Hello,

We sell survey equipment from a catalogue to small mapping firms and university field labs. Many of their sites have no runway, so they ask for a fixed-wing survey drone that takes off and lands vertically. Please design one that we can ship ready to fly. We expect to sell 200 a year.

It should carry up to 2 kg, looking straight down. With 1 kg aboard it should stay up for 3.5 hours at 80 to 90 km/h. Take-off mass with the full 2 kg: 13 kg at most. Span up to 2.8 m, length up to 1.8 m. For the car, no piece may be longer than 1.3 m, and one person must be able to put it together on site without tools.

It has to fit things we already sell:
- two battery packs, 22.2 V and 30 Ah each, 205 x 90 x 65 mm, 2.55 kg, used together at 44.4 V;
- a 460 g camera, 74 x 100 x 43 mm, with four M3 threads on 60 x 76 mm and a lens 58 mm across and 48 mm long;
- a parachute harness with two legs, 6 mm shackle pins, and up to 300 N in each leg as it opens.

It will work in rain and dust (IP55) and stand in summer sun, where its skin may reach 60 °C. It must take 3.5 g in gusts and pull-ups, and a touchdown at 1 m/s. Customers break things, so a damaged rotor, leg or wing should be replaceable on its own.

We need a build cost of about 4,000 euros without packs and camera. We can pay for a little tooling, but not for weeks of handwork on each aircraft.

Regards

**Design reasoning**

**1. What 13 kg has to cover**

Two packs and the payload take 7.1 kg, which leaves 5.9 kg for everything else. The packs hold 44.4 V x 30 Ah = 1,332 Wh, or 380 W over 3.5 hours. The structure has to take 256 N of lift on each wing, which is 3.5 g at 14.9 kg. I size it above 13 kg because I expect to miss that budget (decision 5).

**2. Fixed lift rotors and a separate pusher**

Tilting the lift rotors forward would save a motor. But a propeller that hovers well is too fine for cruise: 147 mm of pitch at 8,000 rpm gives 19.6 m/s, and 80 km/h is 22 m/s. So four fixed 17-inch rotors lift, and a 16 x 10 pusher (254 mm of pitch, 36 m/s at 8,500 rpm) drives. Nothing tilts.

At 14.9 kg, with the balance point near y 533, each front rotor carries 146 N x 450/825 / 2 = 40 N. That takes about 1.02 N m, and the motor bears 1.05 continuously. Full thrust is 59 N. Each motor runs in two sealed 696 ball bearings, with a shoulder above them and a circlip below. The circlip takes a lift rotor's pull, and the shoulder takes the pusher's push.

**3. Rotors clear of the wing, leaning outward**

The rotors stand 825 mm apart lengthwise, so their 216 mm radius clears the wing's edges by about 55 mm in plan. They lean 7° outward. A front rotor's sideways pull, 40 N x sin 7° = 4.9 N at 375 mm, adds 1.8 N m of yaw to its own 1 N m of drag torque.

**4. A wing in two halves on one tube**

A one-piece wing would be 2.5 m long. Each half is 1,147 mm and slides on a carbon joiner, 19.9 x 17 mm. At the root the joiner stands alone: 256 N x (580 − 121) mm = 118 N m on 362 mm³ is 325 MPa, about half of what I allow such a tube. Two 8 mm pins set the incidence, and a sprung plunger locks the wing.

The area is about 0.6 m². At 80 km/h and 14.9 kg that asks for a lift coefficient of 0.8.

**5. Formed sheet, not laminate**

Carbon and foam laminate would be lighter. But there are 19 shells in each aircraft, so 3,800 lay-ups a year, and the cost aim rules that out. They are vacuum-formed polycarbonate instead: 0.8 mm on fuselage and tail, 0.5 mm on the ailerons, and 0.4 mm on the wing, lined with 3 mm PVC foam against buckling. Carbon tubes carry the bending, with carbon strips in the fuselage's neck and the tail boom, and laser-cut plywood ribs and frames hold the shape. I accept the extra mass.

**6. Skins that grow in the sun**

From the lift boom to the tip is 822 mm. Over 40 K polycarbonate grows 822 x 65e-6 x 40 = 2.1 mm, and carbon hardly at all. So skins and spars are fast to each other only at the boom. The ribs slide on the spars and meet the skins through a 1 mm elastic bead.

A boom's pitching torque, which I put at 15 N m at most with both its rotors pulling, has two ways to the root: the main spar with a 9 mm plywood arm on the front pin, and the skins as a box with a web behind. I estimate 1° of twist.

**7. Arms that come off at one collar**

With its arms on, a wing would be 0.95 m wide, and one broken arm would ground all of it. Folding arms need a hinge and a lock in the path of the thrust. Instead, each 25 x 23 mm carbon tube ends in a spigot, and an M30 collar draws it into the boom. A key aligns the electrical plug before its contacts meet. Full thrust gives 59 N x 249 mm = 14.7 N m, or 34 MPa in the tube.

**8. A V-tail on a detachable boom**

Nose to pusher is too long for the car, so the fuselage parts at y 1,086 with two toggle latches. A V needs two panels and two servos where a conventional tail has three surfaces. Each panel slides on two 6 mm rods and snaps in.

At 90 km/h (383 Pa), with a hinge coefficient of 0.3, an aileron of 0.030 m² and 57 mm chord needs 0.2 N m. The 18 mm servo arm on a 32 mm horn brings that to 0.11 N m, and the servo is rated at 0.5. The ruddervators need less.

**9. Two springs and a strut to land on**

Each front leg is a 4 mm strip of 7075-T6, about 14 N/mm at the foot. With 4 kg on it at 1 m/s it takes √(14,000 x 4) = 240 N; I use 250 N. At the bracket's edge that is 250 N x 106 mm on 69 mm³, or 380 MPa. One leg touching first takes more, and that load is still to be calculated.

The rear leg takes 550 N at its foot. It is weakest where it turns aft under its tang, 8 mm thick and 16 mm deep: 550 N x 176 mm = 97 N m on 346 mm³ is 280 MPa. 6061 would yield there, so this is 7075 too. Its pocket spans two frames, and the neck frame sees 550 x 235/168 = 770 N.

**10. Current, signals and rain**

The packs lie side by side in series, each with a 150 A fuse and a keyed plug; the plugs are the isolator. Power runs in 10 AWG from the board to the root and tail plugs, then in 14 AWG to the arms. Outside the side plates the leads hang in drip loops. The pusher's feed is twisted and runs along the belly, away from the compass. Gaskets close the hatch, cover, roots and tail plug, and drains empty the fuselage, the tail boom and the motor pods.

**Making**

- Formed and routed polycarbonate: shells, skins and control surfaces. The bucks are cheap at 200 a year; the shapes need draft and open edges.
- Laser-cut sheet: plywood ribs and frames, aluminium plates, gaskets.
- Injection-moulded ASA: pod halves only, because 800 of each a year pay for a mould. Their walls are 1.2 mm with 1° of draft.
- Printed ASA: tail socket and spigot, hinges, servo lids.
- Turned or milled aluminium: couplings, stems, leg brackets and sockets. What is bonded to carbon is anodised.
- Bought: motors, controllers, propellers, servos, carbon tubes, plugs, latches, autopilot.

**Assembly and service**

1. Bond floor, side plates, frames and sleeve; close the two shells over them.
2. Thread boom and ribs on each wing's spars, lay in the foam, close the skins.
3. Close the tail flanks over their frames, add the deck, then the cruise drive.
4. Build each arm complete, with motor, controller and pod.
5. On site: latch the tail, slide on panels and wings, tighten four collars, screw on the front legs, strap in the packs.

An arm, leg, wing or tail panel changes alone. The distribution board comes out through the centre cover.

**Check against the brief**

- 2 kg payload: to be tested. I estimate 1.02 of 1.05 N m in hover, so the margin is thin. If the motors overheat, larger ones must go in.
- 13 kg take-off: missed. The 11.46 kg I budget with the camera would meet it, but I estimate 13.35 kg with cables, and 14.9 kg with 2 kg aboard. Laminate shells would be lighter but break the cost aim: can you accept 14.9 kg?
- 3.5 hours: to be tested, and I expect a shortfall. At 60% drive efficiency it needs a lift-to-drag ratio of about 14, with stopped rotors and legs in the air. To cut drag, the lift motors have position sensors, by which their controllers park the rotors lengthwise; if flights still fall short, would less time do?
- 80 to 90 km/h: to be tested.
- Span and length: met, 2.50 m and 1.63 m.
- Longest piece: met, 1.16 m (fuselage with pitot tube).
- No tools: met for putting together. Taking off a tail panel needs the tip of a key.
- Packs and camera: met for size. Packs 203 to 208 mm long fit between the stops, side by side on a 131 mm tray. The payload tray has the camera's holes on 60 x 76 mm and a 60 mm opening for its lens. Whether the 52 mm belly hole clears the corners of the picture isn't shown yet and must be checked with the lens's data.
- Harness: to be tested. In a straight pull the lug itself sees 17 MPa in shear and 25 MPa under the pin. A slanting leg also bends its 2 mm sheet, which needs a sum of its own.
- IP55: to be tested. Rain could creep in along the hatch bolts' pins and the leg sockets' screws, and the motors are open. So the pins have O-rings, the screws sealant under their heads, and the motors coated windings and sealed bearings. The 4 mm drains and the slots in the servo lids still let in dust and jets: they need baffles, and the servos seals.
- 60 °C: to be tested.
- 3.5 g: to be tested. The joiner holds on paper; the bonds need proof. So does the tail joint, where 95 N x 292 mm = 28 N m passes through a printed spigot 36 mm deep.
- 1 m/s touchdown: missed with the tail low, otherwise to be tested. The front legs' thumb screws see about 1.9 kN. M4 would bear 216 MPa, close to yield, so they are M5: 1,900 N on 14.2 mm² is 134 MPa. The pusher's blade clears the ground by only 28 mm, so a tail-low landing can break it. A skid under the boom's end must touch first; its push on boom and latches has to be worked out.
- Separate replacement: met for rotors, legs and wings.
- 4,000 euros: not costed. Formed skins, laser-cut plywood and bought tubes serve it. Parts, tooling and the hours of handwork have to be priced before release.

**Open points**

- Release waits for the skid, the baffles and the servo seals, which the model that follows doesn't have yet, and for your answer on mass.
- It waits too for the costing, and for flights that reach 3.5 hours or your answer on less time.

design.py (build123d, millimetres) builds the pieces and their assembly, and ends with product, the parts list, where each made piece names the folder of its shop programs. Its other words: bodies: what moves as one, the first standing still; joins: how the copies of a body hold; joints: a tree, each at 0 in the pose drawn; stops: copies that meet at the end of a range; loops: pins that close a linkage; cables: drawn only; order: each copy with the way it comes from, and how far; show: about six seconds of the product at work; yearly: how many are made in a year; spec: the ratings, loads, sizes and flows of such a product; drives: what moves each axis; tools: tool points with their payload; balances: it walks, flies, swims or balances. Part 1 of 6:

FILE: design.py
"""Electric lift-plus-cruise survey aircraft, 2.5 m span. +x: the left wing, +y: aft from the nose, z: up from the floor."""

from bisect import bisect
from collections import namedtuple
from functools import cache
from itertools import accumulate
from math import asin, atan2, cos, degrees, hypot, pi, radians, sin, sqrt, tan, tanh

from build123d import *


BODY_WALL, WING_WALL, TAIL_WALL = 0.8, 0.4, 0.8
BOND = 0.12  # glue line
BEAD, NIB, LAND = 1, 3, 16  # an elastic glue line; the length of the nibs that set it, and the least of the land between them, where little moves
SEAM = 0.08  # each half shell ends this far from its parting plane
HAIRLINE = 0.8  # the seam round a hatch
ROUTER_R = 1.6  # left by a 3 mm cutter
RIDGE = 0.035  # draft at the crown and the keel
LAP = 1  # the lofts run this far past the parting
PLY = 3
FRAME_T = 4
TRAY_T = 2

# Fuselage: y, half width, keel, crown, fullness above and below (2 is an ellipse), height of the widest line
NOSE_Z = 214
NOSE_Y = 3  # the shell starts behind the nose boss
BODY_ROWS = [
    (0, 0, NOSE_Z, NOSE_Z, 2.0, 2.0, NOSE_Z),
    (15, 26, 191, 242, 2.25, 2.05, 215),
    (50, 53, 170, 270, 2.45, 2.2, 217),
    (100, 77, 157, 291, 2.6, 2.45, 219),
    (180, 93, 151, 312, 2.75, 2.8, 224),
    (280, 98, 150, 325, 2.9, 3.0, 233),
    (400, 100, 149, 331, 3.15, 3.0, 242),
    (520, 100, 147, 331, 3.4, 2.8, 250),
    (640, 97, 146, 321, 3.4, 2.5, 251),
    (760, 86, 151, 303, 3.1, 2.3, 248),
    (860, 60, 176, 283, 2.9, 2.3, 242),
    (960, 38, 200, 268, 3.0, 2.6, 237),
    (1030, 32, 207, 263, 3.2, 3.0, 235),
    (1090, 31, 208, 262, 3.3, 3.3, 235),
    (1200, 31, 208, 262, 4.4, 3.3, 234),
    (1290, 31, 207.5, 261, 3.8, 3.2, 233),
    (1380, 28.5, 206, 259, 2.6, 2.6, 232),
    *((y, 26, 205, 257, 2.0, 2.0, 231) for y in (1440, 1450, 1460)),
]
TAIL_JOINT_Y, TAIL_END_Y = 1086, BODY_ROWS[-1][0]
SEAM_STRIP = (20, 0.5)  # carbon, lapped over the inside of keel and crown
FAIRING_Y = (366, 830)  # where the wing root fairing runs out on the fuselage
FAIRING_ANGLES = (25, 12, 52, 17)  # its height round the section: at the front, at the rear, spread upward and downward
HATCH_Y = 102
HATCH_LENGTH = 283
HATCH_Z = 266  # the hatch's lower edge at its front
HATCH_RISE = 6
COVER_Y = (492, 742)
COVER_HALF = (76, 80, 68)  # half widths: front, waist, rear
COVER_WAIST_Y = 650
COVER_R = 8

# Wing. In its own frame x is the span, y runs aft from the root's leading edge, z is square to the chord.
HALF_SPAN = 1250
ROOT_X = 121
ROOT_GAP = 0.3
WING_Y, WING_Z = 397, 283
INCIDENCE = 1.6
WING_THINNING = 0.18  # the section is this much thinner at the tip
WING_EDGE = [(ROOT_X, 0), (330, 21), (520, 43), (710, 70), (860, 98), (1005, 136), (1135, 185), (1196, 220), (1230, 259), (HALF_SPAN, 320)]
WING_TRAIL = (306, 338)
# Section: share of the chord, and upper and lower height as shares of it
WING_SECTION = [(0, 0, 0), (0.005, 0.016, 0.011), (0.02, 0.034, 0.019), (0.05, 0.056, 0.025), (0.1, 0.080, 0.029), (0.2, 0.105, 0.030), (0.3, 0.114, 0.029),
                (0.4, 0.113, 0.027), (0.5, 0.104, 0.024), (0.6, 0.089, 0.020), (0.7, 0.069, 0.015), (0.8, 0.046, 0.010), (0.9, 0.023, 0.005), (1, 0, 0)]
AILERON = ((567, 66), (1097, 48))  # span station and chord at each end
AILERON_TRAVEL = 20
AILERON_DROOP = (4, 0)  # left, right
AILERON_SERVO = (186, 82)  # along the hinge to the rod, and ahead of the hinge to the servo's shaft
AILERON_HORN = 32

# Tail panel. In its own frame x runs out from the apex of the V.
TAIL_Y, TAIL_Z = 1293, 250
TAIL_ANGLE = 37
TAIL_ROOT, TAIL_TIP = 50, 436
TAIL_EDGE = [(TAIL_ROOT, 0), (160, 25), (262, 48), (350, 68), (398, 81), (420, 94), (431, 115), (TAIL_TIP, 160)]
TAIL_TRAIL = (177, 211)
TAIL_SECTION = [(u, h, h) for u, h in [(0, 0), (0.005, 0.010), (0.02, 0.022), (0.05, 0.033), (0.1, 0.043), (0.2, 0.0485), (0.3, 0.049), (0.4, 0.049),
                                       (0.5, 0.0485), (0.6, 0.044), (0.7, 0.033), (0.8, 0.022), (0.9, 0.011), (1, 0)]]
RUDDER = ((100, 54), (381, 43))
RUDDER_TRAVEL = 25
RUDDER_DROOP = (12, 22)
RUDDER_SERVO = (86, 63)
RUDDER_HORN = 24
# Saddle. A stub under each panel carries its section on to the boom; stubs and boom are blended into one skin.
SADDLE_NOSE, SADDLE_SWEEP = 30, 0.23  # the length of a stub's elliptic nose, and the slope of its leading edge
SADDLE_BLEND = [(TAIL_JOINT_Y, 4), (1170, 6), (1220, 14), (1270, 33), (1320, 36), (1380, 28), (1440, 15), (TAIL_END_Y, 13)]  # y and size
SADDLE_FACE, SADDLE_REACH = TAIL_ROOT - ROOT_GAP, 56  # a stub's end; the bucks run on past it
# The tail boom is bonded from a deck and two flanks, whose seams run along the shoulders and up the leading edges
SHOULDER_SEAM, SEAM_RISE_Y, SEAM_LAP = 14, (1236, 1290), 0.4  # under the panel's middle plane; where it rises to that; the bucks run so far past it

# Lift arms. In an arm's frame z runs out along the tube from the coupling's face and y is the motor's axis.
BOOM_X, BOOM_Z = 428, 282
BOOM_Y = (425, 716)
BOOM_D, BOOM_BORE = 28, 25
BLISTER_Y = (BOOM_Y[0] - WING_Y + 0.5, BOOM_Y[1] - WING_Y - 0.6)  # the fairing over the boom, in the wing's frame
ROTOR_CANT = 7
ARM_REACH = 252
ARM_D, ARM_BORE = 25, 23
POD_NOSE = 64  # ahead of the motor's axis
POD_LENGTH = 171
POD_WALL, POD_NECK = 1.2, 13.8
POD_ROWS = [(y, half, keel, crown, above, below, 0) for y, half, keel, crown, above, below in [
    (0, 0, 0, 0, 2, 2), (6, 10, -4, 6.5, 2.3, 2), (25, 23, -10, 10, 2.9, 2.1), (50, 33, -15.5, 11, 3.4, 2.6), (70, 35, -16.5, 11.5, 3.6, 2.8), (95, 29, -16.5, 13, 3, 2.7),
    (125, 18, -15.3, 14.5, 2.2, 2.2), (148, 14.3, -14.1, 14, 2, 2), *((y, POD_NECK, -POD_NECK, POD_NECK, 2, 2) for y in (160, POD_LENGTH - 5, POD_LENGTH))]]
DRAFT = 1

# Motors and propellers
Motor = namedtuple("Motor", "d height stator stack turns base circle screw teeth magnets wall")  # turns: how far the windings stand out of the iron; wall: of the flux ring
LIFT_MOTOR = Motor(56, 33, 49, 18, 2, 5, 25, 3, 18, 20, 1.5)
PUSH_MOTOR = Motor(50, 52, 43, 30, 3, 6, 30, 4, 12, 14, 1.6)
MOTOR_SHAFT, MOTOR_BEARING = 6, (15, 5)  # 696 ball bearings
MOTOR_CIRCLIP, MOTOR_GROOVE = (8.6, 0.7), (5.7, 0.8, 0.7)  # DIN 471 for 6: outside and thickness; the groove's diameter and width, and the shaft beyond it
MOTOR_SHOULDER = 8  # it bears on the upper bearing's inner ring
MOTOR_HUB_GAP = 0.6  # the least between the bell's hub and the iron under it
MOTOR_SEAT = 4  # the motor's base above the arm's axis
# Blade: radius, chord, leading edge ahead of the blade's axis, thickness
LIFT_BLADE = [(9, 19, 9.5, 5), (28, 21, 10, 4.4), (48, 35, 12, 4), (70, 43, 14, 3.6), (110, 38, 14, 2.8), (160, 28, 11, 2), (200, 20, 8, 1.4), (212, 15, 5, 1.1), (216, 7, 0, 0.8)]
LIFT_PITCH = 147  # 17 x 5.8 inches
LIFT_HUB = (24, 6)
PROP_SCREWS = 12
PUSH_BLADE = [(8, 16, 8, 6), (28, 20, 10, 6.5), (50, 29, 13, 5), (80, 34, 15, 4), (120, 30, 13, 3), (165, 21, 9, 2), (195, 13, 5, 1.3), (203, 6, 1, 0.8)]
PUSH_PITCH = 254  # 16 x 10 inches: 36 m/s of pitch speed at 8500 rpm, for a top speed of 33
PUSH_HUB = (25, 12)
PUSH_Z = BODY_ROWS[-1][6]
PUSH_ANGLE = 16
PUSH_SHAFT = 32  # beyond the bell
PUSH_DRIVER, DRIVER_D = 6, 24
PUSH_SEAMS, BELL_SEAM = (13, 40), (0.5, 0.8)  # where the flux ring meets its end rings; depth and width
MOUNT_LENGTH = 16

# Holes for screws
CLEAR = {2: 2.4, 2.2: 2.5, 3: 3.4, 4: 4.5, 5: 5.5}
CLOSE = {3: 3.1, 4: 4.1}  # where the screw locates
PITCH = {2: 0.4, 3: 0.5, 4: 0.7, 5: 0.8, 6: 1, 8: 1.25}
SINK = 6.8  # for ISO 10642 M3
PILOT = 1.7  # for 2.2 mm tapping screws
PLAY = 0.2  # in slots, and round what is bonded into a cut hole
LEAD = 0.5  # lead-in chamfers

# Arm coupling
COUPLING = 15  # from the boom tube's end
THREAD_D, THREAD_PITCH, THREAD_LENGTH = 30, 1.5, 10.35  # M30 x 1.5
RELIEF_D, RELIEF_W = 27.6, 2.65
SOCKET_LENGTH = 40
PILOT_D, PILOT_LENGTH = 22, 16
SEAL_D, SEAL_Z, SEAL_W = 19.6, -12.5, 2  # groove for the O-ring 19 x 1.5
FLANGE_T = 3
SPIGOT_SEAT = 30
KEY_D, KEY_HOLE, KEY_LENGTH, KEY_Z, KEY_TOP = 3, 2.97, 4, -7, 12.5  # the key enters 3 before the contacts meet
KEYWAY = (3.1, 12.8, 9)  # width, reach from the axis, depth
ARM_PLUG_D, ARM_PLUG_LENGTH, ARM_PLUG_GAP, ARM_PIN_LENGTH = 16, 16, 0.5, 6
CABLE_BORE = 14  # leaves a shoulder for each half of the plug
SET_SCREW, SET_SCREW_TOP = 4, 10.8  # its length, and its end from the axis
STUB_Z, STUB_SCREW, STUB_HOLE = -27, 8, 7  # the screw under each stub clocks socket and plug in the boom, and so sets the rotor's cant
CROSS_Z = 25
COLLAR_D, COLLAR_HALF, COLLAR_BACK = 34, 12, 9  # undone, it slides back so far along the tube
COLLAR_GROOVE = (4.5, 1.3, 0.4)  # place, width, depth
FLUTES, FLUTE_D, FLUTE_DEPTH, FLUTE_Z = 16, 4, 0.6, -8.5
COLLAR_SEAL_D, COLLAR_SEAL_Z = 27.4, 5  # groove for the O-ring 25 x 1.5, whose drag on the tube keeps the collar from shaking loose
ARM_END = 198
STEM_SEAT, STEM_HEAD, STEM_FLAT, STEM_BORE, STEM_CROSS_Z = 25, 22, 16, 13, -14
GLAND_D, GLAND_Z, GLAND_HOLES = 17, (-8, -2), [(3.2, -2, 3.4), (-3.2, -2, 3.4), (0, -5, 2)]  # the cables' seal in the stem; x, y and size
STEM_HOLES = [(x, ARM_END + z) for x in (-9.5, 9.5) for z in (10, 18)]
PLATE_D, PLATE_WINDOW = 36, (18, 15, 23)  # the window's width, length and place behind the motor's axis
POD_OPENING = 60
POD_SCREWS = [(0, 24), (-17.5, 102), (17.5, 102)]
POD_BOSS, POD_SEAT = 7.2, 1.5
POD_DRAINS = [(-7, 85), (7, 85)]  # one lies lowest, whichever way the pod leans
POD_VENTS, POD_VENT = (-9, -3, 3, 9), (30, 2.5)  # under the controller; the air comes in round the motor
LIFT_ESC = (26, 46, 10)
CAP_D, CAP_T, CAP_WINDOW = 20, 1.5, 3.5
PROP_PILOT = 4

# Wing structure, in the wing's frame: y and z of each tube's axis
SPAR, SPAR_D, SPAR_BORE, SPAR_END = (138, 7.5), 22, 20, 698
# A boom's pitching torque, 15 N m at most, has two ways to the root. The main spar is a torque tube, bonded to the boom and to an arm that bears on the front incidence pin;
# and the skins, backed with foam from root to boom, form a box that a web closes behind. Together they let the boom twist by about 1 degree.
TORQUE_ARM_X, TORQUE_ARM_T = 131.5, 9
TORQUE_ARM, TORQUE_EYES = (21, 12), (29, 17)  # its depth and its eye, at the spar and at the pin
WEB_Y = 268
JOINER_D, JOINER_BORE, JOINER_LENGTH, JOINER_FLOAT = 19.9, 17, 620, 0.8
OUTER_SPAR, OUTER_SPAR_D = (228, 5.4), 14
PINS, PIN_D, PIN_X = [(43, 8), (243, 5.6)], 8, (104, 264)
STUD, STUD_D, STUD_FLANGE, STUD_GROOVE = (106, 12), 8, (12, 2), (5, -1.9, 2)  # the root's gasket holds the groove's inner flank against the pin
LOCK_X, LOCK_BLOCK, LOCK_DOWN = 110.5, (12, 14, 29.9), 8
LOCK_PIN, LOCK_TRAVEL, LOCK_NOSE = 3, 4, 4.5
LOCK_SEAL, LOCK_SLOPE = (12, 6, 2), 4.5  # a foam washer between the skin and the block, whose top slopes with it
ROOT_PLUG, PLUG_SIZE, PLUG_FLANGE = (193, 10), (30, 12, 12), 1.5
PLUG_GAP, PLUG_PIN_LENGTH = 1, 7  # the faces of a joint's plug stay apart, so that the structure seats
ROOT_GASKET_T, ROOT_WINDOWS = 3.5, [(75, 12, 38, 24), (164, 13, 14, 22), (224, 8, 16, 14)]  # squeezed to 2.5; y, z, length, height
WING_RIBS = dict(root=ROOT_X + PLY / 2, inner=260, boom=385, aileron=562, servo=690, outer=900, tip=1102)
SERVO_RIB_T = 6  # it hands the outer spar's lift to the main spar
WING_WINDOWS = [(56, 120), (156, 216)]
RIB_RIM = 4
CORE_T, CORE_NOSE, CORE_END = 3, 22, 218  # the foam under the skins: from behind the leading edge back to that y, and between the inner ribs on to the web
CORE_BOOM, CORE_SPAR, CORE_NOTCH_Y = 34, 28, 198  # what it leaves free for the boom and the main spar
NOSE_TAPE = (7, 0.3)  # glass tape inside a leading edge: how far back it reaches, and its thickness
BOOM_SADDLE = (16, 80, 8, 5)  # width, length, thickness, and what is left over the tube
AILERON_PLUG = (187, 8)
BOOM_SLOTS, BOOM_SLOT = (495, 585), (36, 13)
GROMMET_WALL, GROMMET_RIM = 0.8, 1.5

# Tail structure, in a panel's frame
TAIL_RIBS = dict(root=TAIL_ROOT + PLY / 2, servo=129, outer=260, tip=385)
RODS, ROD_D, ROD_X = (32, 85), 6, (12, 133)
TAIL_SPAR_D, TAIL_SPAR_AHEAD = 8, 22  # along the hinge, ahead of it
STUB_RIB_X = SADDLE_FACE - 0.1 - PLY / 2
HOOK_Y, HOOK_T, HOOK_BARB = 48, 2, 1.4
HOOK_TONGUE, HOOK_DROP = (-1, 2), 3  # its underside and top at the ribs, and how much lower its root lies
HOOK_LEGS = (4, 6, 8)  # above and below the middle: the tenon's inside, the shoulder, and the leg's outside
HOOK_X = (39, STUB_RIB_X - PLY / 2 - PLAY, 68, 72)  # tip, barb, and the heel's inside and outside
SERVO_PLUG_Y, SERVO_PLUG = 66, (10, 5, 9)

# Control surfaces and their linkage
SURFACE_GAP = 1.2
AILERON_WALL = 0.5
TAPE = (16, 0.12)
SPAR_AHEAD = 12  # rear spar, ahead of the hinge
HORN_T, HORN_ROOT, HORN_EYE = 2, 13, 3.5
SERVO_ARM, SERVO_ARM_T = 18, 3
SERVO_X, SERVO_Y, SERVO_T = (-34, -4), (-7, 21), 10  # the case, from the arm's hub
SERVO_LUGS, SERVO_LUG_T = [(-12, -10.5), (-12, 24.5)], 1.6
SERVO_LID = ((-36, 7), (-18, 32), 1)
SERVO_LID_SCREWS = [(x, y) for x in (-32, 3) for y in (-14.5, 28.5)]
SERVO_LEDGE, SERVO_BOSS, SERVO_FRAME_T = 4, 4.7, 2
BALL_D, BALL_LENGTH = 4.8, 6

# Fuselage structure: y of each frame's middle
NOSE_FRAME_Y, BAY_FRAME_Y, REAR_FRAME_Y, TRAY_FRAME_T = 96, 387, 732, 2
SIDE_X = 63.5
FLOOR_Z = 190  # its top
SIDE_TABS, FLOOR_TABS, TAB = (205, 280), (430, 560, 690), 20
SIDE_WINDOWS, SLEEVE_WINDOW = [(402, 500), (592, 640), (652, 718)], ((514, 580), (226, 264))  # y of each; y and z of the one under the sleeve
FEED_GROMMET, TRUNK_GROMMET, TRUNK_PASS = (8, 4.5), (12, 8), (578, 288)  # hole and bore; y and z at which the signal leads pass a side plate
CLIP, CLIP_Y, CLIP_Z = (12, 1.2, 6.4), 646, 250  # foot, wall and bore
ROOT_RIB_X, ROOT_RIB_T = 117.5, 2
RAIL_X, RAIL, RAIL_TOP, BATTERY_TRAY_T = 36, 10, 183, 1.5
BATTERY_Z = RAIL_TOP + BATTERY_TRAY_T
BATTERY, BATTERY_Y = (65, 205, 90), 269.5  # against the rear stop; here they balance any payload up to 2 kg
STOP_LENGTH, STOP_PAD, PAD_SQUEEZE = 100, 10, 3  # the foam on the front stop takes packs 203 to 208 long
STOPS_Y = [BATTERY_Y - (BATTERY[1] + RAIL) / 2 - STOP_PAD + PAD_SQUEEZE, BATTERY_Y + (BATTERY[1] + RAIL) / 2]
FUSE, FUSE_Y = (16, 56, 18), 212
BATTERY_TRAY_Y, TRAY_TAB = (148, BAY_FRAME_Y - FRAME_T / 2), 40
TRAY_SCREW, TRAY_HOLE, TRAY_SINK = 2.5, 2.8, 5.2
STRAPS, STRAP = (255, 315), (20, 1)
BATTERY_PLUG, BATTERY_PLUG_X, BATTERY_PLUG_Z, BATTERY_KEY = (34, 12, 16), 30, 282.6, 3.5  # two corners are cut off, so that it mates one way only
BATTERY_SOCKET, SHROUD = 40, (0.9, 11)  # the socket's length; wall and length of the plug's shroud
PULL_TAB, GRIP_RIBS = (24, 4, 12), (5, 4, 1.6)  # width, thickness and height; count, pitch and size
SILL_W, SILL_TOP, GASKET_W, GASKET_T, GASKET_SQUEEZE = 10, -2.5, 6, 5, 1.6
BULKHEADS = (1, HATCH_LENGTH - 1.4)  # their outer faces, in the hatch's frame
SEAL_T, SEAL_ROOM, SEAL_HALF = 3, 2.1, 66  # foam tape under the centre cover
BEAM_Y, BEAM_HALF, BEAM_T, BEAM_FOOT_Z = (466, 488, 496, 501), 68, 8, 311  # stations: front, gutter, lip, rear
GUTTER = 5.5
COVER_RIB_Y, COVER_RIB = 725, (60, 14)  # half width and depth
TONGUE = (24, 9)
TRUNK_HOLES = (75, 238, 14)  # x, z and size, in the rear frame
FEED_HOLES = ((40, 174), (32, 188), (27, 224), 16)  # low in the rear, tail and neck frames, away from the compass
DECK_Y, DECK_HOLES = 544, (100, 74)  # board and avionics tray are stacked under the centre cover
BOARD, BOARD_CORNER, BOARD_T, BOARD_POST = (110, 84), 4, 1.6, 10
# Screw terminals, plus and minus, where a driver reaches them from above on either side of the sleeve; and the way their lugs point
TERMINALS = dict(battery=((30, -35), (-2, -35), -90), tail=((-39, -35), (-24, -35), -90), left=((37, 24), (37, 9), 0), right=((-37, 24), (-37, 9), 180))
TERMINAL, TERMINAL_THREAD, TERMINAL_PINS, PIN_HOLE = (10, 10, 8.5), (5, 7.5), (4, 2.54, 1.3), 1.5  # pins: to a side, pitch and size
Lug = namedtuple("Lug", "ring thick barrel start end")
BATTERY_LUG, FEED_LUG = Lug(11, 1.5, 8.6, 9, 24), Lug(10, 1, 6, 8, 18)
BOARD_PLUGS = dict(servo=(14, 36), pilot=(32, 36))
AVIONICS, AVIONICS_POST, POST_STUD = (116, 86), 40, 6
PLUG_WINDOW = ((23, 20), (42, 34))  # in the tray, over the board's plugs
PILOT_X, PILOT_SIZE, PILOT_PAD = -25, (44, 66, 15), 4
RECEIVER, RECEIVER_D, RECEIVER_T, SHELF_W = (10, 774, 268), 44, 14, 40
RADIO, RADIO_SIZE = (28, -16), (44, 26, 12)
ANTENNA, ANTENNA_Y, ANTENNA_Z = (80, 10, 1), 646, 255
CAMERA_Y, CAMERA, LENS, CAMERA_HOLES = 640, (74, 100, 43), (58, 48), (60, 76)
PAYLOAD, DAMPERS, DAMPER = (116, 104), (98, 80), 15
WELL_D, WELL_BORE, WINDOW_D, WINDOW_T, WINDOW_Z = 69, 66, 58, 1.5, 156.5
BELLY_HOLE = 52
DRAINS, TAIL_DRAINS, DRAIN_D = [(14, y) for y in (330, 590, 700, 742)], [(9, y) for y in (1236, 1432)], 4
SENSOR, SENSOR_Z = (24, 8, 18), 182

# Fittings on the fuselage
LUG_Y, LUG_TOP, LUG_HOLE = (527, 567), 330, 7
BUTTON_Y, BUTTON_D, BUTTON_PITCH, BUTTON_LENGTH, BUTTON_NUT = 476, 12, 0.75, 16, (14, 2.5)
HINGE_X, HINGE_LEAF, HINGE_PIN, HINGE_KNUCKLE = 41, (20, 22, 2), 2, 5.4
HINGE_Y, HINGE_Z = COVER_Y[0] - 3, 335
COVER_SWING = 186  # until its bolt's lever lies on the hatch, so that a push on the open cover doesn't pry at the hinges
HINGE_SCREWS = [(-5, 15), (5, 15)]
HATCH_BOLT, COVER_BOLT = (58, 362), (0, 708)
BOLT_D, BOLT_DROP, BOLT_REACH, BOLT_TRAVEL, BOLT_LEVER = 4, 8, 27, 10, 2.5
BOLT_SCREWS = [(x, y) for x in (-6, 6) for y in (-13, 11)]
NOSE_BOSS, NOSE_THREAD = (20, 14, 13), 8  # dome, neck, length
NOSE_BOSS_Z = 214.6
PITOT_LENGTH, PITOT_BARB = 65, 1.6

# Tail joint and cruise drive
SPIGOT_Y, TAIL_PLUG_Z = 1050, 235
SOCKET_Y = SPIGOT_Y - (ROOT_X - ROOT_RIB_X + ROOT_RIB_T / 2)  # the tail's plug is that of the wing roots
SOCKET_DEPTH, SPIGOT_DEPTH = 5.8, (6, 8.5)  # under the skin's outside
SPIGOT_FLARE = (4, 2)  # length and rise of the blend into its shoulder, and of the socket's mouth
PLUG_FLOAT = 0.6  # the tail's socket lies in an elastic bed, and finds the plug
COLLAR_Y, COLLAR_DEPTH = (1099, 1113), 3.6  # behind its shoulder the spigot lies under the skin, and then under the seam strips; its inside
TAIL_GASKET, SOCKET_FLOOR_Y = (5, 3.5), SPIGOT_Y - 2.5  # rim and thickness; it is squeezed to 2.5
LATCH_Z, LATCH_HOOK, LATCH_REACH, LATCH_T = 236, 3, 13.2, 0.8
LATCH_SCREWS, CATCH_SCREWS = [(-6.5, 0), (-17, 0)], [(6, -4.25), (6, 4.25)]
ESC_Y, PUSH_ESC = 1202, (28, 46, 20)  # its heat sink lies flush in the deck
ESC_SCREWS = [(x, y) for x in (-19, 19) for y in (1160, 1230)]
CRADLE_POST, CRADLE_FLOOR, CRADLE_RIM = 8, 1.6, 6
RELEASE_SLOT = (267, 9, 3.4)  # under each hook: height of its middle, length and width
# Carbon strips lap the keel and both shoulders, and carry the tail's bending from the frames to the spigot
TAIL_STRIP, KEEL_ANGLES, SHOULDER_ANGLES = 12, (-98, -82), (-4, 19)
SADDLE_FRAME_T, SADDLE_WINDOWS = 10, [(48, 35, 13), (44, 35, 16)]  # a frame for each pair of rods; width, height and corner
END_FRAME_Y, END_FRAME_REACH, END_FRAME_BORE = 1445, 26, 40
MOUNT_D, MOUNT_SPIGOT, MOUNT_BORE, MOUNT_FLOOR = 52, (49.9, 12), 44, 3
MOUNT_SCREW, MOUNT_SCREW_ANGLES = 7, (45, 135, 210, 330)  # ahead of the boom's end; the upper two lie under the saddle's blend
MOUNT_WIRES = (0, 90, 180)

# Landing gear
LEG_Y = 211
LEG_SPLAY = 35
LEG_KNEE_X = 171
LEG_FOOT_X = 191
LEG_T = 4
LEG_WIDTH = (26, 22)
LEG_TOP_Z = 158
LEG_BEND_R = 6 * LEG_T
LEG_CORNER = 4
BRACKET, THUMB_X = (1, 28, 30, 8), 14  # above and below the leg's top, width, thickness
# The bracket's tang is drawn into a socket between the leg frames by one screw, reached through the hatch
LEG_TANG, TANG_FIT, TANG_CORNER, TANG_LEAD = (22, 20), 0.1, 2, 1.5  # length and width
LEG_SOCKET = [(-8, -7), (-22, -7), (-24.5, -4.5), (-24.5, 9.5), (-20, 15), (-5.5, 15), (-5.5, 4), (-8, 4)]  # along the leg and across its thickness
LEG_SOCKET_SCREWS = [(-18.5, -3.5), (-9.5, 11.5)]
REAR_LEG_Y = 786
REAR_LEG_T = 8
REAR_SOCKET_Z, REAR_SCREW_Z, REAR_TAB = 146, 151, 20  # the socket's cheeks stand out of the belly
# The rear leg's tang stands in a closed pocket, whose arms are tenoned into the rear frame and, near the foot, into the neck frame
REAR_TANG, POCKET_Z, POCKET_WALL, CHEEK_T, CHEEK_SCREW_Z = 18, (162, 200), 8, 1.5, 169
POCKET_HALF = (REAR_TANG + PLAY) / 2 + POCKET_WALL
POCKET_TENONS, POCKET_ARM_Z = ((172, 184), (200, 214)), (176, 200)  # front and rear; the rear arm's root
NECK_FRAME_Y, NECK_FRAME_T, NECK_WINDOW = 900, 6, (52, 24, 251)
TAIL_FRAME_Y = REAR_LEG_Y + POCKET_HALF + PLAY + PLY / 2
REAR_LEG_FRONT = [(777, 146), (783, 135), (796, 129), (845, 112), (887, 83), (925, 46), (955, 0)]
REAR_LEG_BACK = [(966, 8), (936, 54), (897, 93), (853, 126), (795, 146)]
REAR_FOOT = (979, 4)


# ---- Curves and places ----

BASE = (Align.CENTER, Align.CENTER, Align.MIN)
TOP = (Align.CENTER, Align.CENTER, Align.MAX)


def curve(xs, ys):
    """The natural cubic spline through the points, as a function."""
    h = [b - a for a, b in zip(xs, xs[1:])]
    rate = [(b - a) / d for a, b, d in zip(ys, ys[1:], h)]
    lean, load = [0], [0]
    for i in range(1, len(h)):
        pivot = 2 * (h[i - 1] + h[i]) - h[i - 1] * lean[-1]
        load.append((6 * (rate[i] - rate[i - 1]) - h[i - 1] * load[-1]) / pivot)
        lean.append(h[i] / pivot)
    bend = [0]
    for a, b in zip(lean[::-1], load[::-1]):
        bend.insert(0, b - a * bend[0])

    def at(x):
        i = min(max(bisect(xs, x) - 1, 0), len(h) - 1)
        t = x - xs[i]
        return ys[i] + t * (rate[i] - h[i] * (2 * bend[i] + bend[i + 1]) / 6) + t * t * bend[i] / 2 + t ** 3 * (bend[i + 1] - bend[i]) / (6 * h[i])
    return at


def solve(f, low, high):
    """Where f passes zero between low and high."""
    rising = f(low) < 0
    for _ in range(36):
        middle = (low + high) / 2
        low, high = (middle, high) if (f(middle) < 0) == rising else (low, middle)
    return low


def steps(start, end, count):
    return [start + (end - start) * k / count for k in range(count + 1)]


def spline(points, closed=False):
    return Edge.make_spline(points, periodic=closed, parameters=list(range(len(points) + closed)))


def lines(*points):
    return [Edge.make_line(a, b) for a, b in zip(points, points[1:])]


def arcs(points):
    """A chain of arcs through an odd number of points."""
    return [Edge.make_three_point_arc(*points[k:k + 3]) for k in range(0, len(points) - 2, 2)]


def block(x, y, z):
    """A box from its three ranges."""
    return Solid.make_box(x[1] - x[0], y[1] - y[0], z[1] - z[0], Plane((x[0], y[0], z[0])))


def at(origin, z=(0, 0, 1), x=None):
    """A place from its origin, its z axis and its x axis."""
    return Plane(origin, x_dir=x or ((1, 0, 0) if abs(Vector(z).normalized().X) < 0.9 else (0, 1, 0)), z_dir=z).location


def opposite(place, symmetric="x"):
    """The same place on the right side, for a piece that is symmetric (or mirrored) along that axis of its own."""
    plane = Plane(place)
    origin, x, z = (Vector(-v.X, v.Y, v.Z) for v in (plane.origin, plane.x_dir, plane.z_dir))
    return Plane(origin, x_dir=-x if symmetric == "x" else x, z_dir=-z if symmetric == "z" else z).location


def pair(*places, symmetric="x"):
    """These places on the left, then on the right."""
    return [*places, *(opposite(place, symmetric) for place in places)]


def spot(place, *point):
    return (place * Pos(*point)).position


def way(place, *direction):
    return spot(place, *direction) - place.position


def mirrored(part):
    with BuildPart() as other:
        add(part)
        mirror(about=Plane.YZ, mode=Mode.REPLACE)
    return other.part


# ---- Fuselage and pod surfaces ----

class Hull:
    """A streamlined body along y through rows of sections."""

    def __init__(self, rows, ridge=0.0, lap=0.0):
        self.curves = [curve([sqrt(r[0]) for r in rows], [r[i] for r in rows]) for i in range(1, 7)]
        self.ridge, self.lap = ridge, lap

    def outside(self, y, angle):
        half, keel, crown, above, below, middle = (f(sqrt(y)) for f in self.curves)
        c, s = cos(radians(angle)), sin(radians(angle))
        high, full = (crown - middle, above) if s > 0 else (middle - keel, below)
        r = (abs(c / (half + self.lap)) ** full + abs(s / high) ** full) ** (-1 / full)
        x = r * c - self.lap
        return Vector(x, y, middle + r * s * (1 - self.ridge * x / high))

    def normal(self, y, angle):
        p = self.outside(y, angle)
        return (self.outside(y + 0.01, angle) - p).cross(self.outside(y, angle + 0.01) - p).normalized()

    def point(self, y, angle, depth=0.0):
        """The point at station y that lies depth under the surface; angle is -90 at the keel and 90 at the crown."""
        source, p = y, self.outside(y, angle)
        for _ in range(4 if depth else 0):
            p = self.outside(source, angle) - self.normal(source, angle) * depth
            source = max(source + y - p.Y, 0.05)
        return Vector(p.X, y, p.Z)

    def above(self, x, y, depth=0.0, side=1):
        """The height of the upper (or lower) surface."""
        return self.point(y, solve(lambda a: self.point(y, a, depth).X - abs(x), 0, 91 * side), depth).Z

    def beside(self, y, z, depth=0.0):
        """The half width at that height."""
        return self.point(y, solve(lambda a: self.point(y, a, depth).Z - z, -90, 90), depth).X

    def half(self, start, end, count, depth=0.0, skirt=0.0):
        """The half on +x. With a skirt it runs on past the parting, with draft."""
        wires = []
        for root in steps(sqrt(start), sqrt(end), count):
            points = [self.point(root ** 2, a, depth) for a in steps(-90, 90, 20)]
            points[0].X = points[-1].X = -self.lap
            foot = [points[k] + Vector(-skirt, 0, side * 0.06 * skirt) for k, side in ((-1, 1), (0, -1))] if skirt else []
            wires.append(Wire([spline(points), *lines(points[-1], *foot, points[0])]))
        return Solid.make_loft(wires)

    def ring(self, y, depth=0.0):
        side = [self.point(y, a, depth) for a in steps(-90, 90, 14)]
        side[0].X = side[-1].X = 0
        return Wire([spline(side + [Vector(-p.X, y, p.Z) for p in side[-2:0:-1]], closed=True)])

    def whole(self, start, end, count, depth=0.0):
        return Solid.make_loft([self.ring(root ** 2, depth) for root in steps(sqrt(start), sqrt(end), count)])


BODY = Hull(BODY_ROWS, RIDGE, LAP)
POD = Hull(POD_ROWS)
HATCH = Pos(0, HATCH_Y, HATCH_Z) * Rot(HATCH_RISE, 0, 0)


# ---- Wing and tail surfaces ----

class Panel:
    """A flying surface with its control surface; side 1 is the upper skin and -1 the lower."""

    def __init__(self, place, wall, flap_wall, edge, trail, section, thinning, flap, travel, droop, servo, horn):
        self.place, self.wall, self.root, self.tip, self.trail = place, wall, edge[0][0], edge[-1][0], trail
        self.edge = curve([self.sweep(x) for x, _ in edge], [y for _, y in edge])
        self.heights = {side: curve([sqrt(r[0]) for r in section], [r[i] for r in section]) for side, i in ((1, 1), (-1, 2))}
        self.thinning, self.flap, self.flap_wall, self.travel, self.droop, self.servo, self.horn = thinning, flap, flap_wall, travel, droop, servo, horn
        ends = [Vector(x, self.te(x) - chord, self.inside(x, self.te(x) - chord, 1) - BOND) for x, chord in flap]
        middle = (ends[0] + ends[1]) / 2
        aft = Vector(0, 30, self.inside(middle.X, middle.Y + 30, 1) - self.inside(middle.X, middle.Y, 1))
        self.hinge = at(ends[0], (ends[1] - ends[0]).cross(aft), ends[1] - ends[0])  # x along the hinge, z square to the upper skin
        self.hinge_length = (ends[1] - ends[0]).length

    def sweep(self, x):
        return asin(min((x - self.root) / (self.tip - self.root), 1) * 0.999)

    def le(self, x):
        return self.edge(self.sweep(x))

    def te(self, x):
        return self.trail[0] + (self.trail[1] - self.trail[0]) * (x - self.root) / (self.tip - self.root)

    def point(self, x, u, side, outer):
        """The point at share u of the chord on the outside or the inside of a skin."""
        sweep = self.le(x) - self.le(x - 1)
        slant = hypot(1, sweep) - sweep * (x - self.root) / (self.tip - self.root)
        le, te = (self.le(x), self.te(x)) if outer else (self.le(x) + 0.8 * self.wall * slant, self.te(x) - self.wall)  # the sheet thins round the nose
        thin = 0.15 + 0.85 * tanh((self.sweep(self.tip) - self.sweep(x)) * sqrt((self.tip - self.root) / 12))  # the tip rounds off
        thin *= 1 - self.thinning * (x - self.root) / (self.tip - self.root)
        nose = tanh(sqrt(u) / 0.12)
        skin = (self.wall + 0.1) * nose ** 2 if outer else 0.4 * nose - 0.3
        return Vector(x, le + u * (te - le), side * (SEAM + (self.te(x) - self.le(x)) * thin * self.heights[side](sqrt(u)) + skin))

    def inside(self, x, y, side):
        le, te = (self.point(x, u, side, False).Y for u in (0, 1))
        return self.point(x, min(max((y - le) / (te - le), 0), 1), side, False).Z

    def loft(self, side, outer):
        """A skin's outer body, or the room inside it, which runs on past the root and the parting."""
        wires = []
        for share in steps(1, 0, 24):
            out = cos(pi / 2 * (0.03 + share * (0.42 + 0.55 * share))) / cos(pi / 2 * 0.03)  # closer together toward the tip
            station = self.root + (self.tip - self.root) * out - (0 if outer else 4 * (1 - out))
            x = station - (0 if outer else 0.6 * self.wall * out)
            points = [Vector(x, p.Y, p.Z) for p in (self.point(station, 1 - cos(a), side, outer) for a in steps(0, pi / 2, 16))]
            if outer:
                foot = [Vector(x, points[-1].Y, points[0].Z)]
            else:
                foot = [Vector(x, points[k].Y + lean, -3 * side) for k, lean in ((-1, 0.4), (0, -0.4))]
            wires.append(Wire([spline(points), *lines(points[-1], *foot, points[0])]))
        return Solid.make_loft(wires)


WING = Panel(Pos(0, WING_Y, WING_Z) * Rot(-INCIDENCE, 0, 0), WING_WALL, AILERON_WALL, WING_EDGE, WING_TRAIL, WING_SECTION, WING_THINNING, AILERON, AILERON_TRAVEL, AILERON_DROOP, AILERON_SERVO, AILERON_HORN)
TAIL = Panel(Pos(0, TAIL_Y, TAIL_Z) * Rot(0, -TAIL_ANGLE, 0), TAIL_WALL, TAIL_WALL, TAIL_EDGE, TAIL_TRAIL, TAIL_SECTION, 0, RUDDER, RUDDER_TRAVEL, RUDDER_DROOP, RUDDER_SERVO, RUDDER_HORN)


def root_point(turn):
    """A point on the inside of the root fairing's mouth: turn is 0 at the leading edge and pi at the trailing edge."""
    u, side = (1 - cos(turn)) / 2, 1 if sin(turn) > 0 else -1
    chord = WING_TRAIL[0] - 2 * BODY_WALL
    high = (chord * WING.heights[side](sqrt(u)) - 0.35 * tanh(sqrt(u) / 0.12) + 1.5 * u ** 4) * tanh(sqrt(1 - u) / 0.08)
    return spot(WING.place, ROOT_X, BODY_WALL + u * chord, side * high)


@cache
def fairing_rail(turn):
    """The three control points of the fairing's inside, from its mouth to just under the fuselage's skin."""
    u, s = (1 - cos(turn)) / 2, sin(turn)
    front, rear, up, down = FAIRING_ANGLES
    mouth = root_point(turn)
    reach = ROOT_X - BODY.beside(mouth.Y, mouth.Z, BODY_WALL)
    out = Vector(1, 0, 0).cross(root_point(turn - 0.05) - root_point(turn + 0.05)).normalized() * -1
    corner = mouth + Vector(-reach, 0, 0) + out * (reach * 0.045)
    angle = front + (rear - front) * u + (up + down) / 2 * s + (up - down) / 2 * s * s
    return mouth + Vector(4, 0, 0) - out * 0.18, corner, BODY.point(FAIRING_Y[0] + u * (FAIRING_Y[1] - FAIRING_Y[0]), angle, BODY_WALL + 1)


def fairing_point(turn, t):
    a, b, c = fairing_rail(turn)
    return a * (1 - t) ** 2 + b * (2 * t * (1 - t)) + c * t * t


@cache
def root_fairing(outer):
    rings = []
    for t in steps(0, 1, 5):
        ring = []
        for turn in steps(-pi / 2, 3 * pi / 2, 40)[:-1]:
            p = fairing_point(turn, t)
            if outer:
                p += (fairing_point(turn + 0.05, t) - fairing_point(turn - 0.05, t)).cross(fairing_point(turn, t + 0.01) - p).normalized() * BODY_WALL
            ring.append(p if t else Vector(ROOT_X + 4, p.Y, p.Z))
        rings.append(ring)
    buried = [Vector(12 + 3 * outer, 600 + (p.Y - 600) * 0.9, 260 + (p.Z - 260) * 0.5) for p in rings[-1]]
    wires = [Wire([spline(ring, closed=True)]) for ring in (*rings, buried)]
    faces = [Face(wires[0]), *Shell.make_loft(wires[:-1]).faces(), *Shell.make_loft(wires[-2:], ruled=True).faces(), Face(wires[-1])]
    return Solid(Shell(faces)).fix()


@cache
def body_room():
    """The inside of the left half of the fuselage, running past every rim."""
    with BuildPart() as room:
        add(BODY.half(2.4, TAIL_JOINT_Y + 4, 36, BODY_WALL, skirt=5))
        add(root_fairing(False))
    return room.part


@cache
def body_skin():
    """The left half of the fuselage's skin, before its openings are cut."""
    with BuildPart() as skin:
        add(BODY.half(NOSE_Y, TAIL_JOINT_Y - SEAM, 36))
        add(root_fairing(True))
        add(block((0, ROOT_X - ROOT_GAP), (-10, 1200), (100, 400)), mode=Mode.INTERSECT)
        add(body_room(), mode=Mode.SUBTRACT)
    return skin.part


def boom_blister(side, radius, past=3):
    """The fairing over the boom tube, in the wing's frame: round on top, with drafted flanks."""
    lean = radians(4)
    edge = Vector(radius * cos(lean), 0, side * radius * sin(lean))
    foot = edge + Vector(16 * tan(lean), 0, -side * 16)
    other = [Vector(-p.X, 0, p.Z) for p in (foot, edge)]
    section = Face(Wire([Edge.make_three_point_arc(other[1], (0, 0, side * radius), edge), *lines(edge, foot, *other)]))
    solid = Solid.extrude(section, (0, BOOM_Y[1] - BOOM_Y[0] + 2 * past, 0))
    return solid.moved(WING.place.inverse() * Pos(BOOM_X, BOOM_Y[0] - past, BOOM_Z))


def half_space(side, start):
    return block((-2000, 2000), (-500, 2000), sorted((side * start, side * 200)))


@cache
def panel_room(panel, side):
    """The inside of a skin, running past every rim."""
    with BuildPart() as room:
        add(panel.loft(side, False))
        if panel is WING:
            add(boom_blister(side, BOOM_D / 2 + BOND) & half_space(side, -2.5))
    return room.part


@cache
def panel_skin(panel, side):
    with BuildPart() as skin:
        add(panel.loft(side, True))
        if panel is WING:
            add(boom_blister(side, BOOM_D / 2 + BOND + WING_WALL) & block((0, HALF_SPAN), BLISTER_Y, sorted((side * SEAM, side * 50))))
        add(panel_room(panel, side), mode=Mode.SUBTRACT)
    return skin.part


def blended(a, b, size):
    """The distance from two surfaces that are joined by a blend of that size."""
    return min(a, b) - size * max(1 - abs(a - b) / size, 0) ** 3 / 6


def in_panel(x, z):
    """A point of a section, along the left panel's span and square to it."""
    c, s = cos(radians(TAIL_ANGLE)), sin(radians(TAIL_ANGLE))
    return x * c + (z - TAIL_Z) * s, (z - TAIL_Z) * c - x * s


def seam_height(y):
    """The shoulder's seam over the panel's middle plane: level, then up by two arcs to the leading edge."""
    radius = (extent(SEAM_RISE_Y) ** 2 + SHOULDER_SEAM ** 2) / (4 * SHOULDER_SEAM)
    run = max(min(y - SEAM_RISE_Y[0], SEAM_RISE_Y[1] - y), 0)
    rise = radius - sqrt(radius ** 2 - run ** 2)
    return rise - SHOULDER_SEAM if y < mean(SEAM_RISE_Y) else -rise

class Saddle(Hull):
    """The tail boom with its two stubs. Angles are about the apex of the V."""

    def __init__(self, rows, blend):
        super().__init__(rows)
        self.blend = curve(*zip(*blend))

    @staticmethod
    def from_stub(x, y, z):
        """How far a point lies outside the left stub, which ends in a flat flange behind its trailing edge."""
        span, height = in_panel(x, z)
        u = min(max(y - TAIL_Y, SADDLE_NOSE) / TAIL_TRAIL[0], 1)
        thick = max(SEAM + TAIL_TRAIL[0] * TAIL.heights[1](sqrt(u)) + TAIL_WALL + 0.1, INSIDE)
        ahead = max(1 - (y - TAIL_Y - SADDLE_SWEEP * (span - TAIL_ROOT)) / SADDLE_NOSE, 0)
        return hypot(height, thick * ahead, min(span, 0)) - thick

    def from_skin(self, y):
        """How far a point of the section at that station lies outside the skin, as a function."""
        station = min(max(y, TAIL_JOINT_Y), TAIL_END_Y)
        half, keel, crown, above, below, middle = (f(sqrt(station)) for f in self.curves)
        size = self.blend(station)

        def gap(x, z):
            high, full = (crown - middle, above) if z > middle else (middle - keel - RIDGE * (below - 2) * abs(x), below)
            boom = hypot(x, z - middle) * (1 - (abs(x / half) ** full + abs((z - middle) / high) ** full) ** (-1 / full))
            return blended(boom, blended(self.from_stub(x, y, z), self.from_stub(-x, y, z), size), size)
        return gap

    def outside(self, y, angle):
        c, s, gap = cos(radians(angle)), sin(radians(angle)), self.from_skin(y)
        r = solve(lambda r: gap(r * c, TAIL_Z + r * s), 0, 2 * SADDLE_REACH)
        return Vector(r * c, y, TAIL_Z + r * s)

    def spread(self, y, start, end, shares):
        """The angles at those shares of the way along the skin between two angles."""
        angles = [end + (start - end) * (0.98 * t ** 4 + 0.02 * t) for t in steps(1, 0, 60)]
        points = [self.outside(y, a) for a in angles]
        run = [0, *accumulate((b - a).length for a, b in zip(points, points[1:]))]
        along = curve(run, angles)
        return [along(run[-1] * share) for share in shares]

    def rim(self, y, side, reach):
        """The angle at which the deck (1) or a flank (-1) passes its seam, or reaches so far along its stub."""
        def beyond(angle):
            p = self.outside(y, angle)
            span, height = in_panel(p.X, p.Z)
            return max(side * (seam_height(y) - height) - SEAM_LAP, span - reach)
        return solve(beyond, 90, -90)

    def ring(self, y, depth=0.0):
        side = [self.point(y, a, depth) for a in self.spread(y, -90, 90, steps(0, 1, 20))]
        side[0].X = side[-1].X = 0
        return Wire([spline(side + [Vector(-p.X, y, p.Z) for p in side[-2:0:-1]], closed=True)])


SADDLE = Saddle(BODY_ROWS, SADDLE_BLEND)
SADDLE_NOSE_Y = TAIL_Y + SADDLE_SWEEP * (SADDLE_REACH - TAIL_ROOT)
SADDLE_STATIONS = [SADDLE_NOSE_Y + 11 * (k - 6.7 * tanh(k / 7)) for k in range(-26, 24)]  # closest at the stubs' noses


@cache
def saddle_sections(side):
    """Outside and inside of the deck (1) or the left flank (-1) at each station."""
    sections = []
    for y in SADDLE_STATIONS:
        angles = SADDLE.spread(y, 90 * side, SADDLE.rim(y, side, SADDLE_REACH), [t + (t - t ** 6) / 7 for t in steps(0, 1, 18 if side > 0 else 40)])
        outer = [SADDLE.outside(y, a) for a in angles]
        inner = [p - SADDLE.normal(y, a) * BODY_WALL for p, a in zip(outer, angles)]
        outer[0].X = inner[0].X = SEAM * (side < 0)
        sections.append([[Vector(-p.X, p.Y, p.Z) for p in run[:0:-1]] * (side > 0) + run for run in (outer, inner)])
    return sections


def band(near, far):
    """The section of a sheet between two rows of points."""
    return Wire([spline(near), *lines(near[-1], far[-1]), spline(far[::-1]), *lines(far[0], near[0])])


def propeller(blade, pitch, hub, hand):
    """Two blades along x on a hub that stands on z = 0; hand 1 turns anticlockwise seen from +z."""
    wires = []
    for r, chord, lead, thick in blade:
        twist = atan2(pitch, 2 * pi * r) * tanh((r / 42) ** 2)
        points = []
        for turn in steps(pi, 3 * pi, 10)[:-1]:
            back = (1 - cos(turn)) / 2
            rise = thick / 2 * sin(turn) * (1 + 0.4 * cos(turn) * min(r / 40, 1)) * 0.9
            ahead = lead - back * chord
            points.append((r, hand * (ahead * cos(twist) - rise * sin(twist)), hub[1] / 2 + ahead * sin(twist) + rise * cos(twist)))
        wires.append(Wire([spline(points, closed=True)]))
    with BuildPart() as prop:
        Cylinder(hub[0] / 2, hub[1], rotation=(0, 0, 90), align=BASE)
        with PolarLocations(0, 2):
            add(Solid.make_loft(wires))
    return prop.part


# ---- Flat outlines ----

def outline(*runs):
    """A face from runs of points. A run of three or more is a chain of arcs, and straight lines join the runs."""
    edges = []
    for run, following in zip(runs, runs[1:] + runs[:1]):
        run = [Vector(*p) for p in run]
        edges += arcs(run) if len(run) > 2 else lines(*run)
        if (run[-1] - Vector(*following[0])).length > 1e-6:
            edges += lines(run[-1], Vector(*following[0]))
    return Face(Wire(edges))


def flipped(run):
    return [(-x, y) for x, y in run[::-1]]


def spaced(size):
    """The four corners of a centred rectangle."""
    return [(sx * size[0] / 2, sy * size[1] / 2) for sx in (-1, 1) for sy in (-1, 1)]


def mean(span):
    return (span[0] + span[1]) / 2


def extent(span):
    return abs(span[1] - span[0])


def circle_of(d, count, start=0):
    return [(d / 2 * cos(radians(start + 360 * k / count)), d / 2 * sin(radians(start + 360 * k / count))) for k in range(count)]


INSIDE = BODY_WALL + BOND  # what is bonded into the fuselage lies this far under its surface


def body_side(y, top=None, depth=INSIDE, count=24):
    """The inside of the fuselage on +x at that station, from the keel up to the crown or to a height."""
    end = 90 if top is None else solve(lambda a: BODY.point(y, a, depth).Z - top, -90, 90)
    return [(p.X if abs(a) < 90 else 0, p.Z) for a in steps(-90, end, count) for p in [BODY.point(y, a, depth)]]


def hatch_side(start, end, z, inset):
    """The inside of the fuselage on +x, in the hatch's frame at that height over its lower edge."""
    return [(BODY.beside(p.Y, p.Z, INSIDE) - inset, y) for y in steps(start, end, 8) for p in [spot(HATCH, 0, y, z)]]


def hatch_section(y, z):
    """The inside of the hatch on +x, square to its lower edge at that station, from a height up to the crown."""
    def point(angle):
        p = Vector(0, y, z)
        for _ in range(4):
            p = spot(HATCH.inverse(), *BODY.point(spot(HATCH, 0, y, p.Z).Y, angle, INSIDE))
        return p
    return [(p.X * (a < 90), p.Z) for a in steps(solve(lambda a: point(a).Z - z, 0, 90), 90, 8) for p in [point(a)]]


def crown_band(y, half, low, high):
    """A band across the fuselage's top at that station, between two drops under the skin."""
    under, over = ([(x, BODY.above(x, y, BODY_WALL) - drop) for x in steps(half, 0, 4)] for drop in (low, high))
    return outline(over, flipped(over), flipped(under)[::-1], under[::-1])


def section_side(panel, x, side, end, gap, thick):
    """The inside of a skin at a rib, less a glue line, from the nose back to that y."""
    nose = panel.point(x + thick / 2, 0, side, False).Y
    points = []
    for share in steps(0, 1, 12)[1:]:
        y = nose + (end - nose) * (0.05 * share + 0.95 * share ** 2.4)
        z, ahead = (min(abs(panel.inside(x + dx, v, side)) for dx in (-thick / 2, thick / 2)) for v in (y, y - 0.05))
        slope = atan2(z - ahead, 0.05)
        points.append((y + gap * sin(slope), side * (z - gap * cos(slope))))
    return [(nose + BOND + gap, 0), *points]


# ---- Places ----

def on_top(x, y, depth=0.0):
    """A frame that lies on the fuselage's top, with its y axis running aft."""
    across, along = (Vector(2 * dx, 2 * dy, BODY.above(x + dx, y + dy, depth) - BODY.above(x - dx, y - dy, depth)) for dx, dy in ((7, 0), (0, 14)))
    up = across.cross(along)
    return at((x, y, BODY.above(x, y, depth)), up, along.cross(up))


def on_side(hull, y, start, end):
    """A frame that lies on the fuselage's left flank between two stations, with its x axis running aft."""
    a, b = (Vector(hull.beside(v, LATCH_Z) + 0.1, v, LATCH_Z) for v in (start, end))
    return at(a + (b - a) * ((y - start) / (end - start)), (b - a).cross(Vector(0, 0, 1)), b - a)


def each(places, *inner):
    """Every inner place in each of the outer places."""
    return [place * local for place in places for local in inner]


def both(panel, *inner, symmetric="x"):
    """Places in the left panel, then in the right."""
    return pair(*each([panel.place], *inner), symmetric=symmetric)


UNDER = Rot(180, 0, 0)
ALONG_X = Rot(0, 90, 0)
ALONG_Y = Rot(-90, 0, 0)

# Arms: front left, rear left, front right, rear right
ARMS = [at((side * BOOM_X, y + end * COUPLING, BOOM_Z), (0, end, 0), (-end * cos(radians(ROTOR_CANT)), 0, end * side * sin(radians(ROTOR_CANT))))
        for side in (1, -1) for y, end in zip(BOOM_Y, (-1, 1))]
CLOCKWISE, ANTICLOCKWISE = (0, 3), (1, 2)
PODS = each(ARMS, at((0, 0, ARM_REACH + POD_NOSE), (0, 1, 0)))
MOTORS = each(PODS, Pos(0, POD_NOSE, MOTOR_SEAT))
PARKED = each(MOTORS, Rot(0, 0, 90))  # with the blades lengthwise, as in cruise
HUBS = each(PARKED, Pos(0, 0, LIFT_MOTOR.height))
MOUNT = Pos(0, TAIL_END_Y, PUSH_Z) * ALONG_Y
PUSHER = MOUNT * Pos(0, 0, MOUNT_LENGTH)
PUSH_TURNED = PUSHER * Rot(0, 0, -PUSH_ANGLE)
PUSH_NUT = PUSH_TURNED * Pos(0, 0, PUSH_MOTOR.height + PUSH_DRIVER + PUSH_HUB[1])
PUSH_PROP = PUSH_NUT * UNDER  # it faces forward, and pushes when it turns clockwise seen from behind
MOUNT_SCREWS = [MOUNT * Rot(0, 0, angle) * Pos(0, 0, -MOUNT_SCREW) * ALONG_X for angle in MOUNT_SCREW_ANGLES]
MOUNT_SEAT = MOUNT_D / 2 + 0.08

# Front legs. x runs down the leg from its top, z stands on its inner face.
LEG_RUN = (LEG_TOP_Z - LEG_T / 2) / cos(radians(LEG_SPLAY))
LEG_BEND = 90 - LEG_SPLAY
LEG_SETBACK = (LEG_BEND_R + LEG_T / 2) * tan(radians(LEG_BEND / 2))
LEG_STRAIGHT, LEG_FOOT = LEG_RUN - LEG_SETBACK, LEG_FOOT_X - LEG_KNEE_X - LEG_SETBACK
LEG = Pos(LEG_KNEE_X, LEG_Y, LEG_T / 2) * Rot(0, LEG_BEND, 0) * Pos(-LEG_RUN, 0, -LEG_T / 2)
LEGS = pair(LEG, symmetric="y")
LEG_SOCKET_W = LEG_TANG[1] + PLAY
LEG_FRAMES_Y = [LEG_Y + end * (LEG_SOCKET_W + TRAY_FRAME_T) / 2 for end in (-1, 1)]
LEG_SLOT = (spot(LEG, -3, 0, BRACKET[3] / 2).X, 12.5, LEG_TANG[1] + 2)
CHEEK_X = REAR_LEG_T / 2 + BOND  # its inner face
REAR_SLOT = (2 * (CHEEK_X + CHEEK_T) + 1.2, REAR_TAB + 1.2)
POCKET_SCREWS = [(REAR_LEG_Y + end * (POCKET_HALF - POCKET_WALL / 2), CHEEK_SCREW_Z) for end in (-1, 1)]

HINGE_SEATS = [on_top(HINGE_X, HINGE_Y + end * (HINGE_LEAF[1] + HINGE_KNUCKLE) / 2) * Pos(0, -end * (HINGE_LEAF[1] + HINGE_KNUCKLE) / 2, 0) for end in (-1, 1)]
HINGE = Pos(HINGE_X, HINGE_Y, HINGE_Z)
HINGE_HOLES = [[seat * Pos(x, end * y, 0) for x, y in HINGE_SCREWS] for seat, end in zip(HINGE_SEATS, (-1, 1))]
HATCH_BOLTS = pair(on_top(*HATCH_BOLT, BODY_WALL + 0.5))
COVER_LATCH = on_top(*COVER_BOLT, BODY_WALL + 0.4)
BOLTS = [*HATCH_BOLTS, COVER_LATCH]
LATCH = on_side(BODY, TAIL_JOINT_Y + LATCH_HOOK - LATCH_REACH, TAIL_JOINT_Y - 30, TAIL_JOINT_Y + 12)
CATCH = LATCH * Pos(LATCH_REACH, 0, 0)
LOCK = WING.place * Pos(LOCK_X, *STUD)
LOCK_SEAT = Pos(0, 0, LOCK_BLOCK[2] - LOCK_DOWN) * Rot(0, LOCK_SLOPE, 0)
PUSH_ESC_SEAT = Pos(SADDLE.outside(ESC_Y, 90))
ESC_HOLES = [at(SADDLE.outside(y, a), SADDLE.normal(y, a)) for x, y in ESC_SCREWS for a in [solve(lambda a: SADDLE.outside(y, a).X - x, 0, 180)]]
FLOOR_SPAN = (BAY_FRAME_Y + FRAME_T / 2, REAR_FRAME_Y - FRAME_T / 2)
RAIL_SPAN = (NOSE_FRAME_Y - FRAME_T / 2, BAY_FRAME_Y + FRAME_T / 2)
SILL = HATCH * Pos(0, 0, SILL_TOP - PLY)
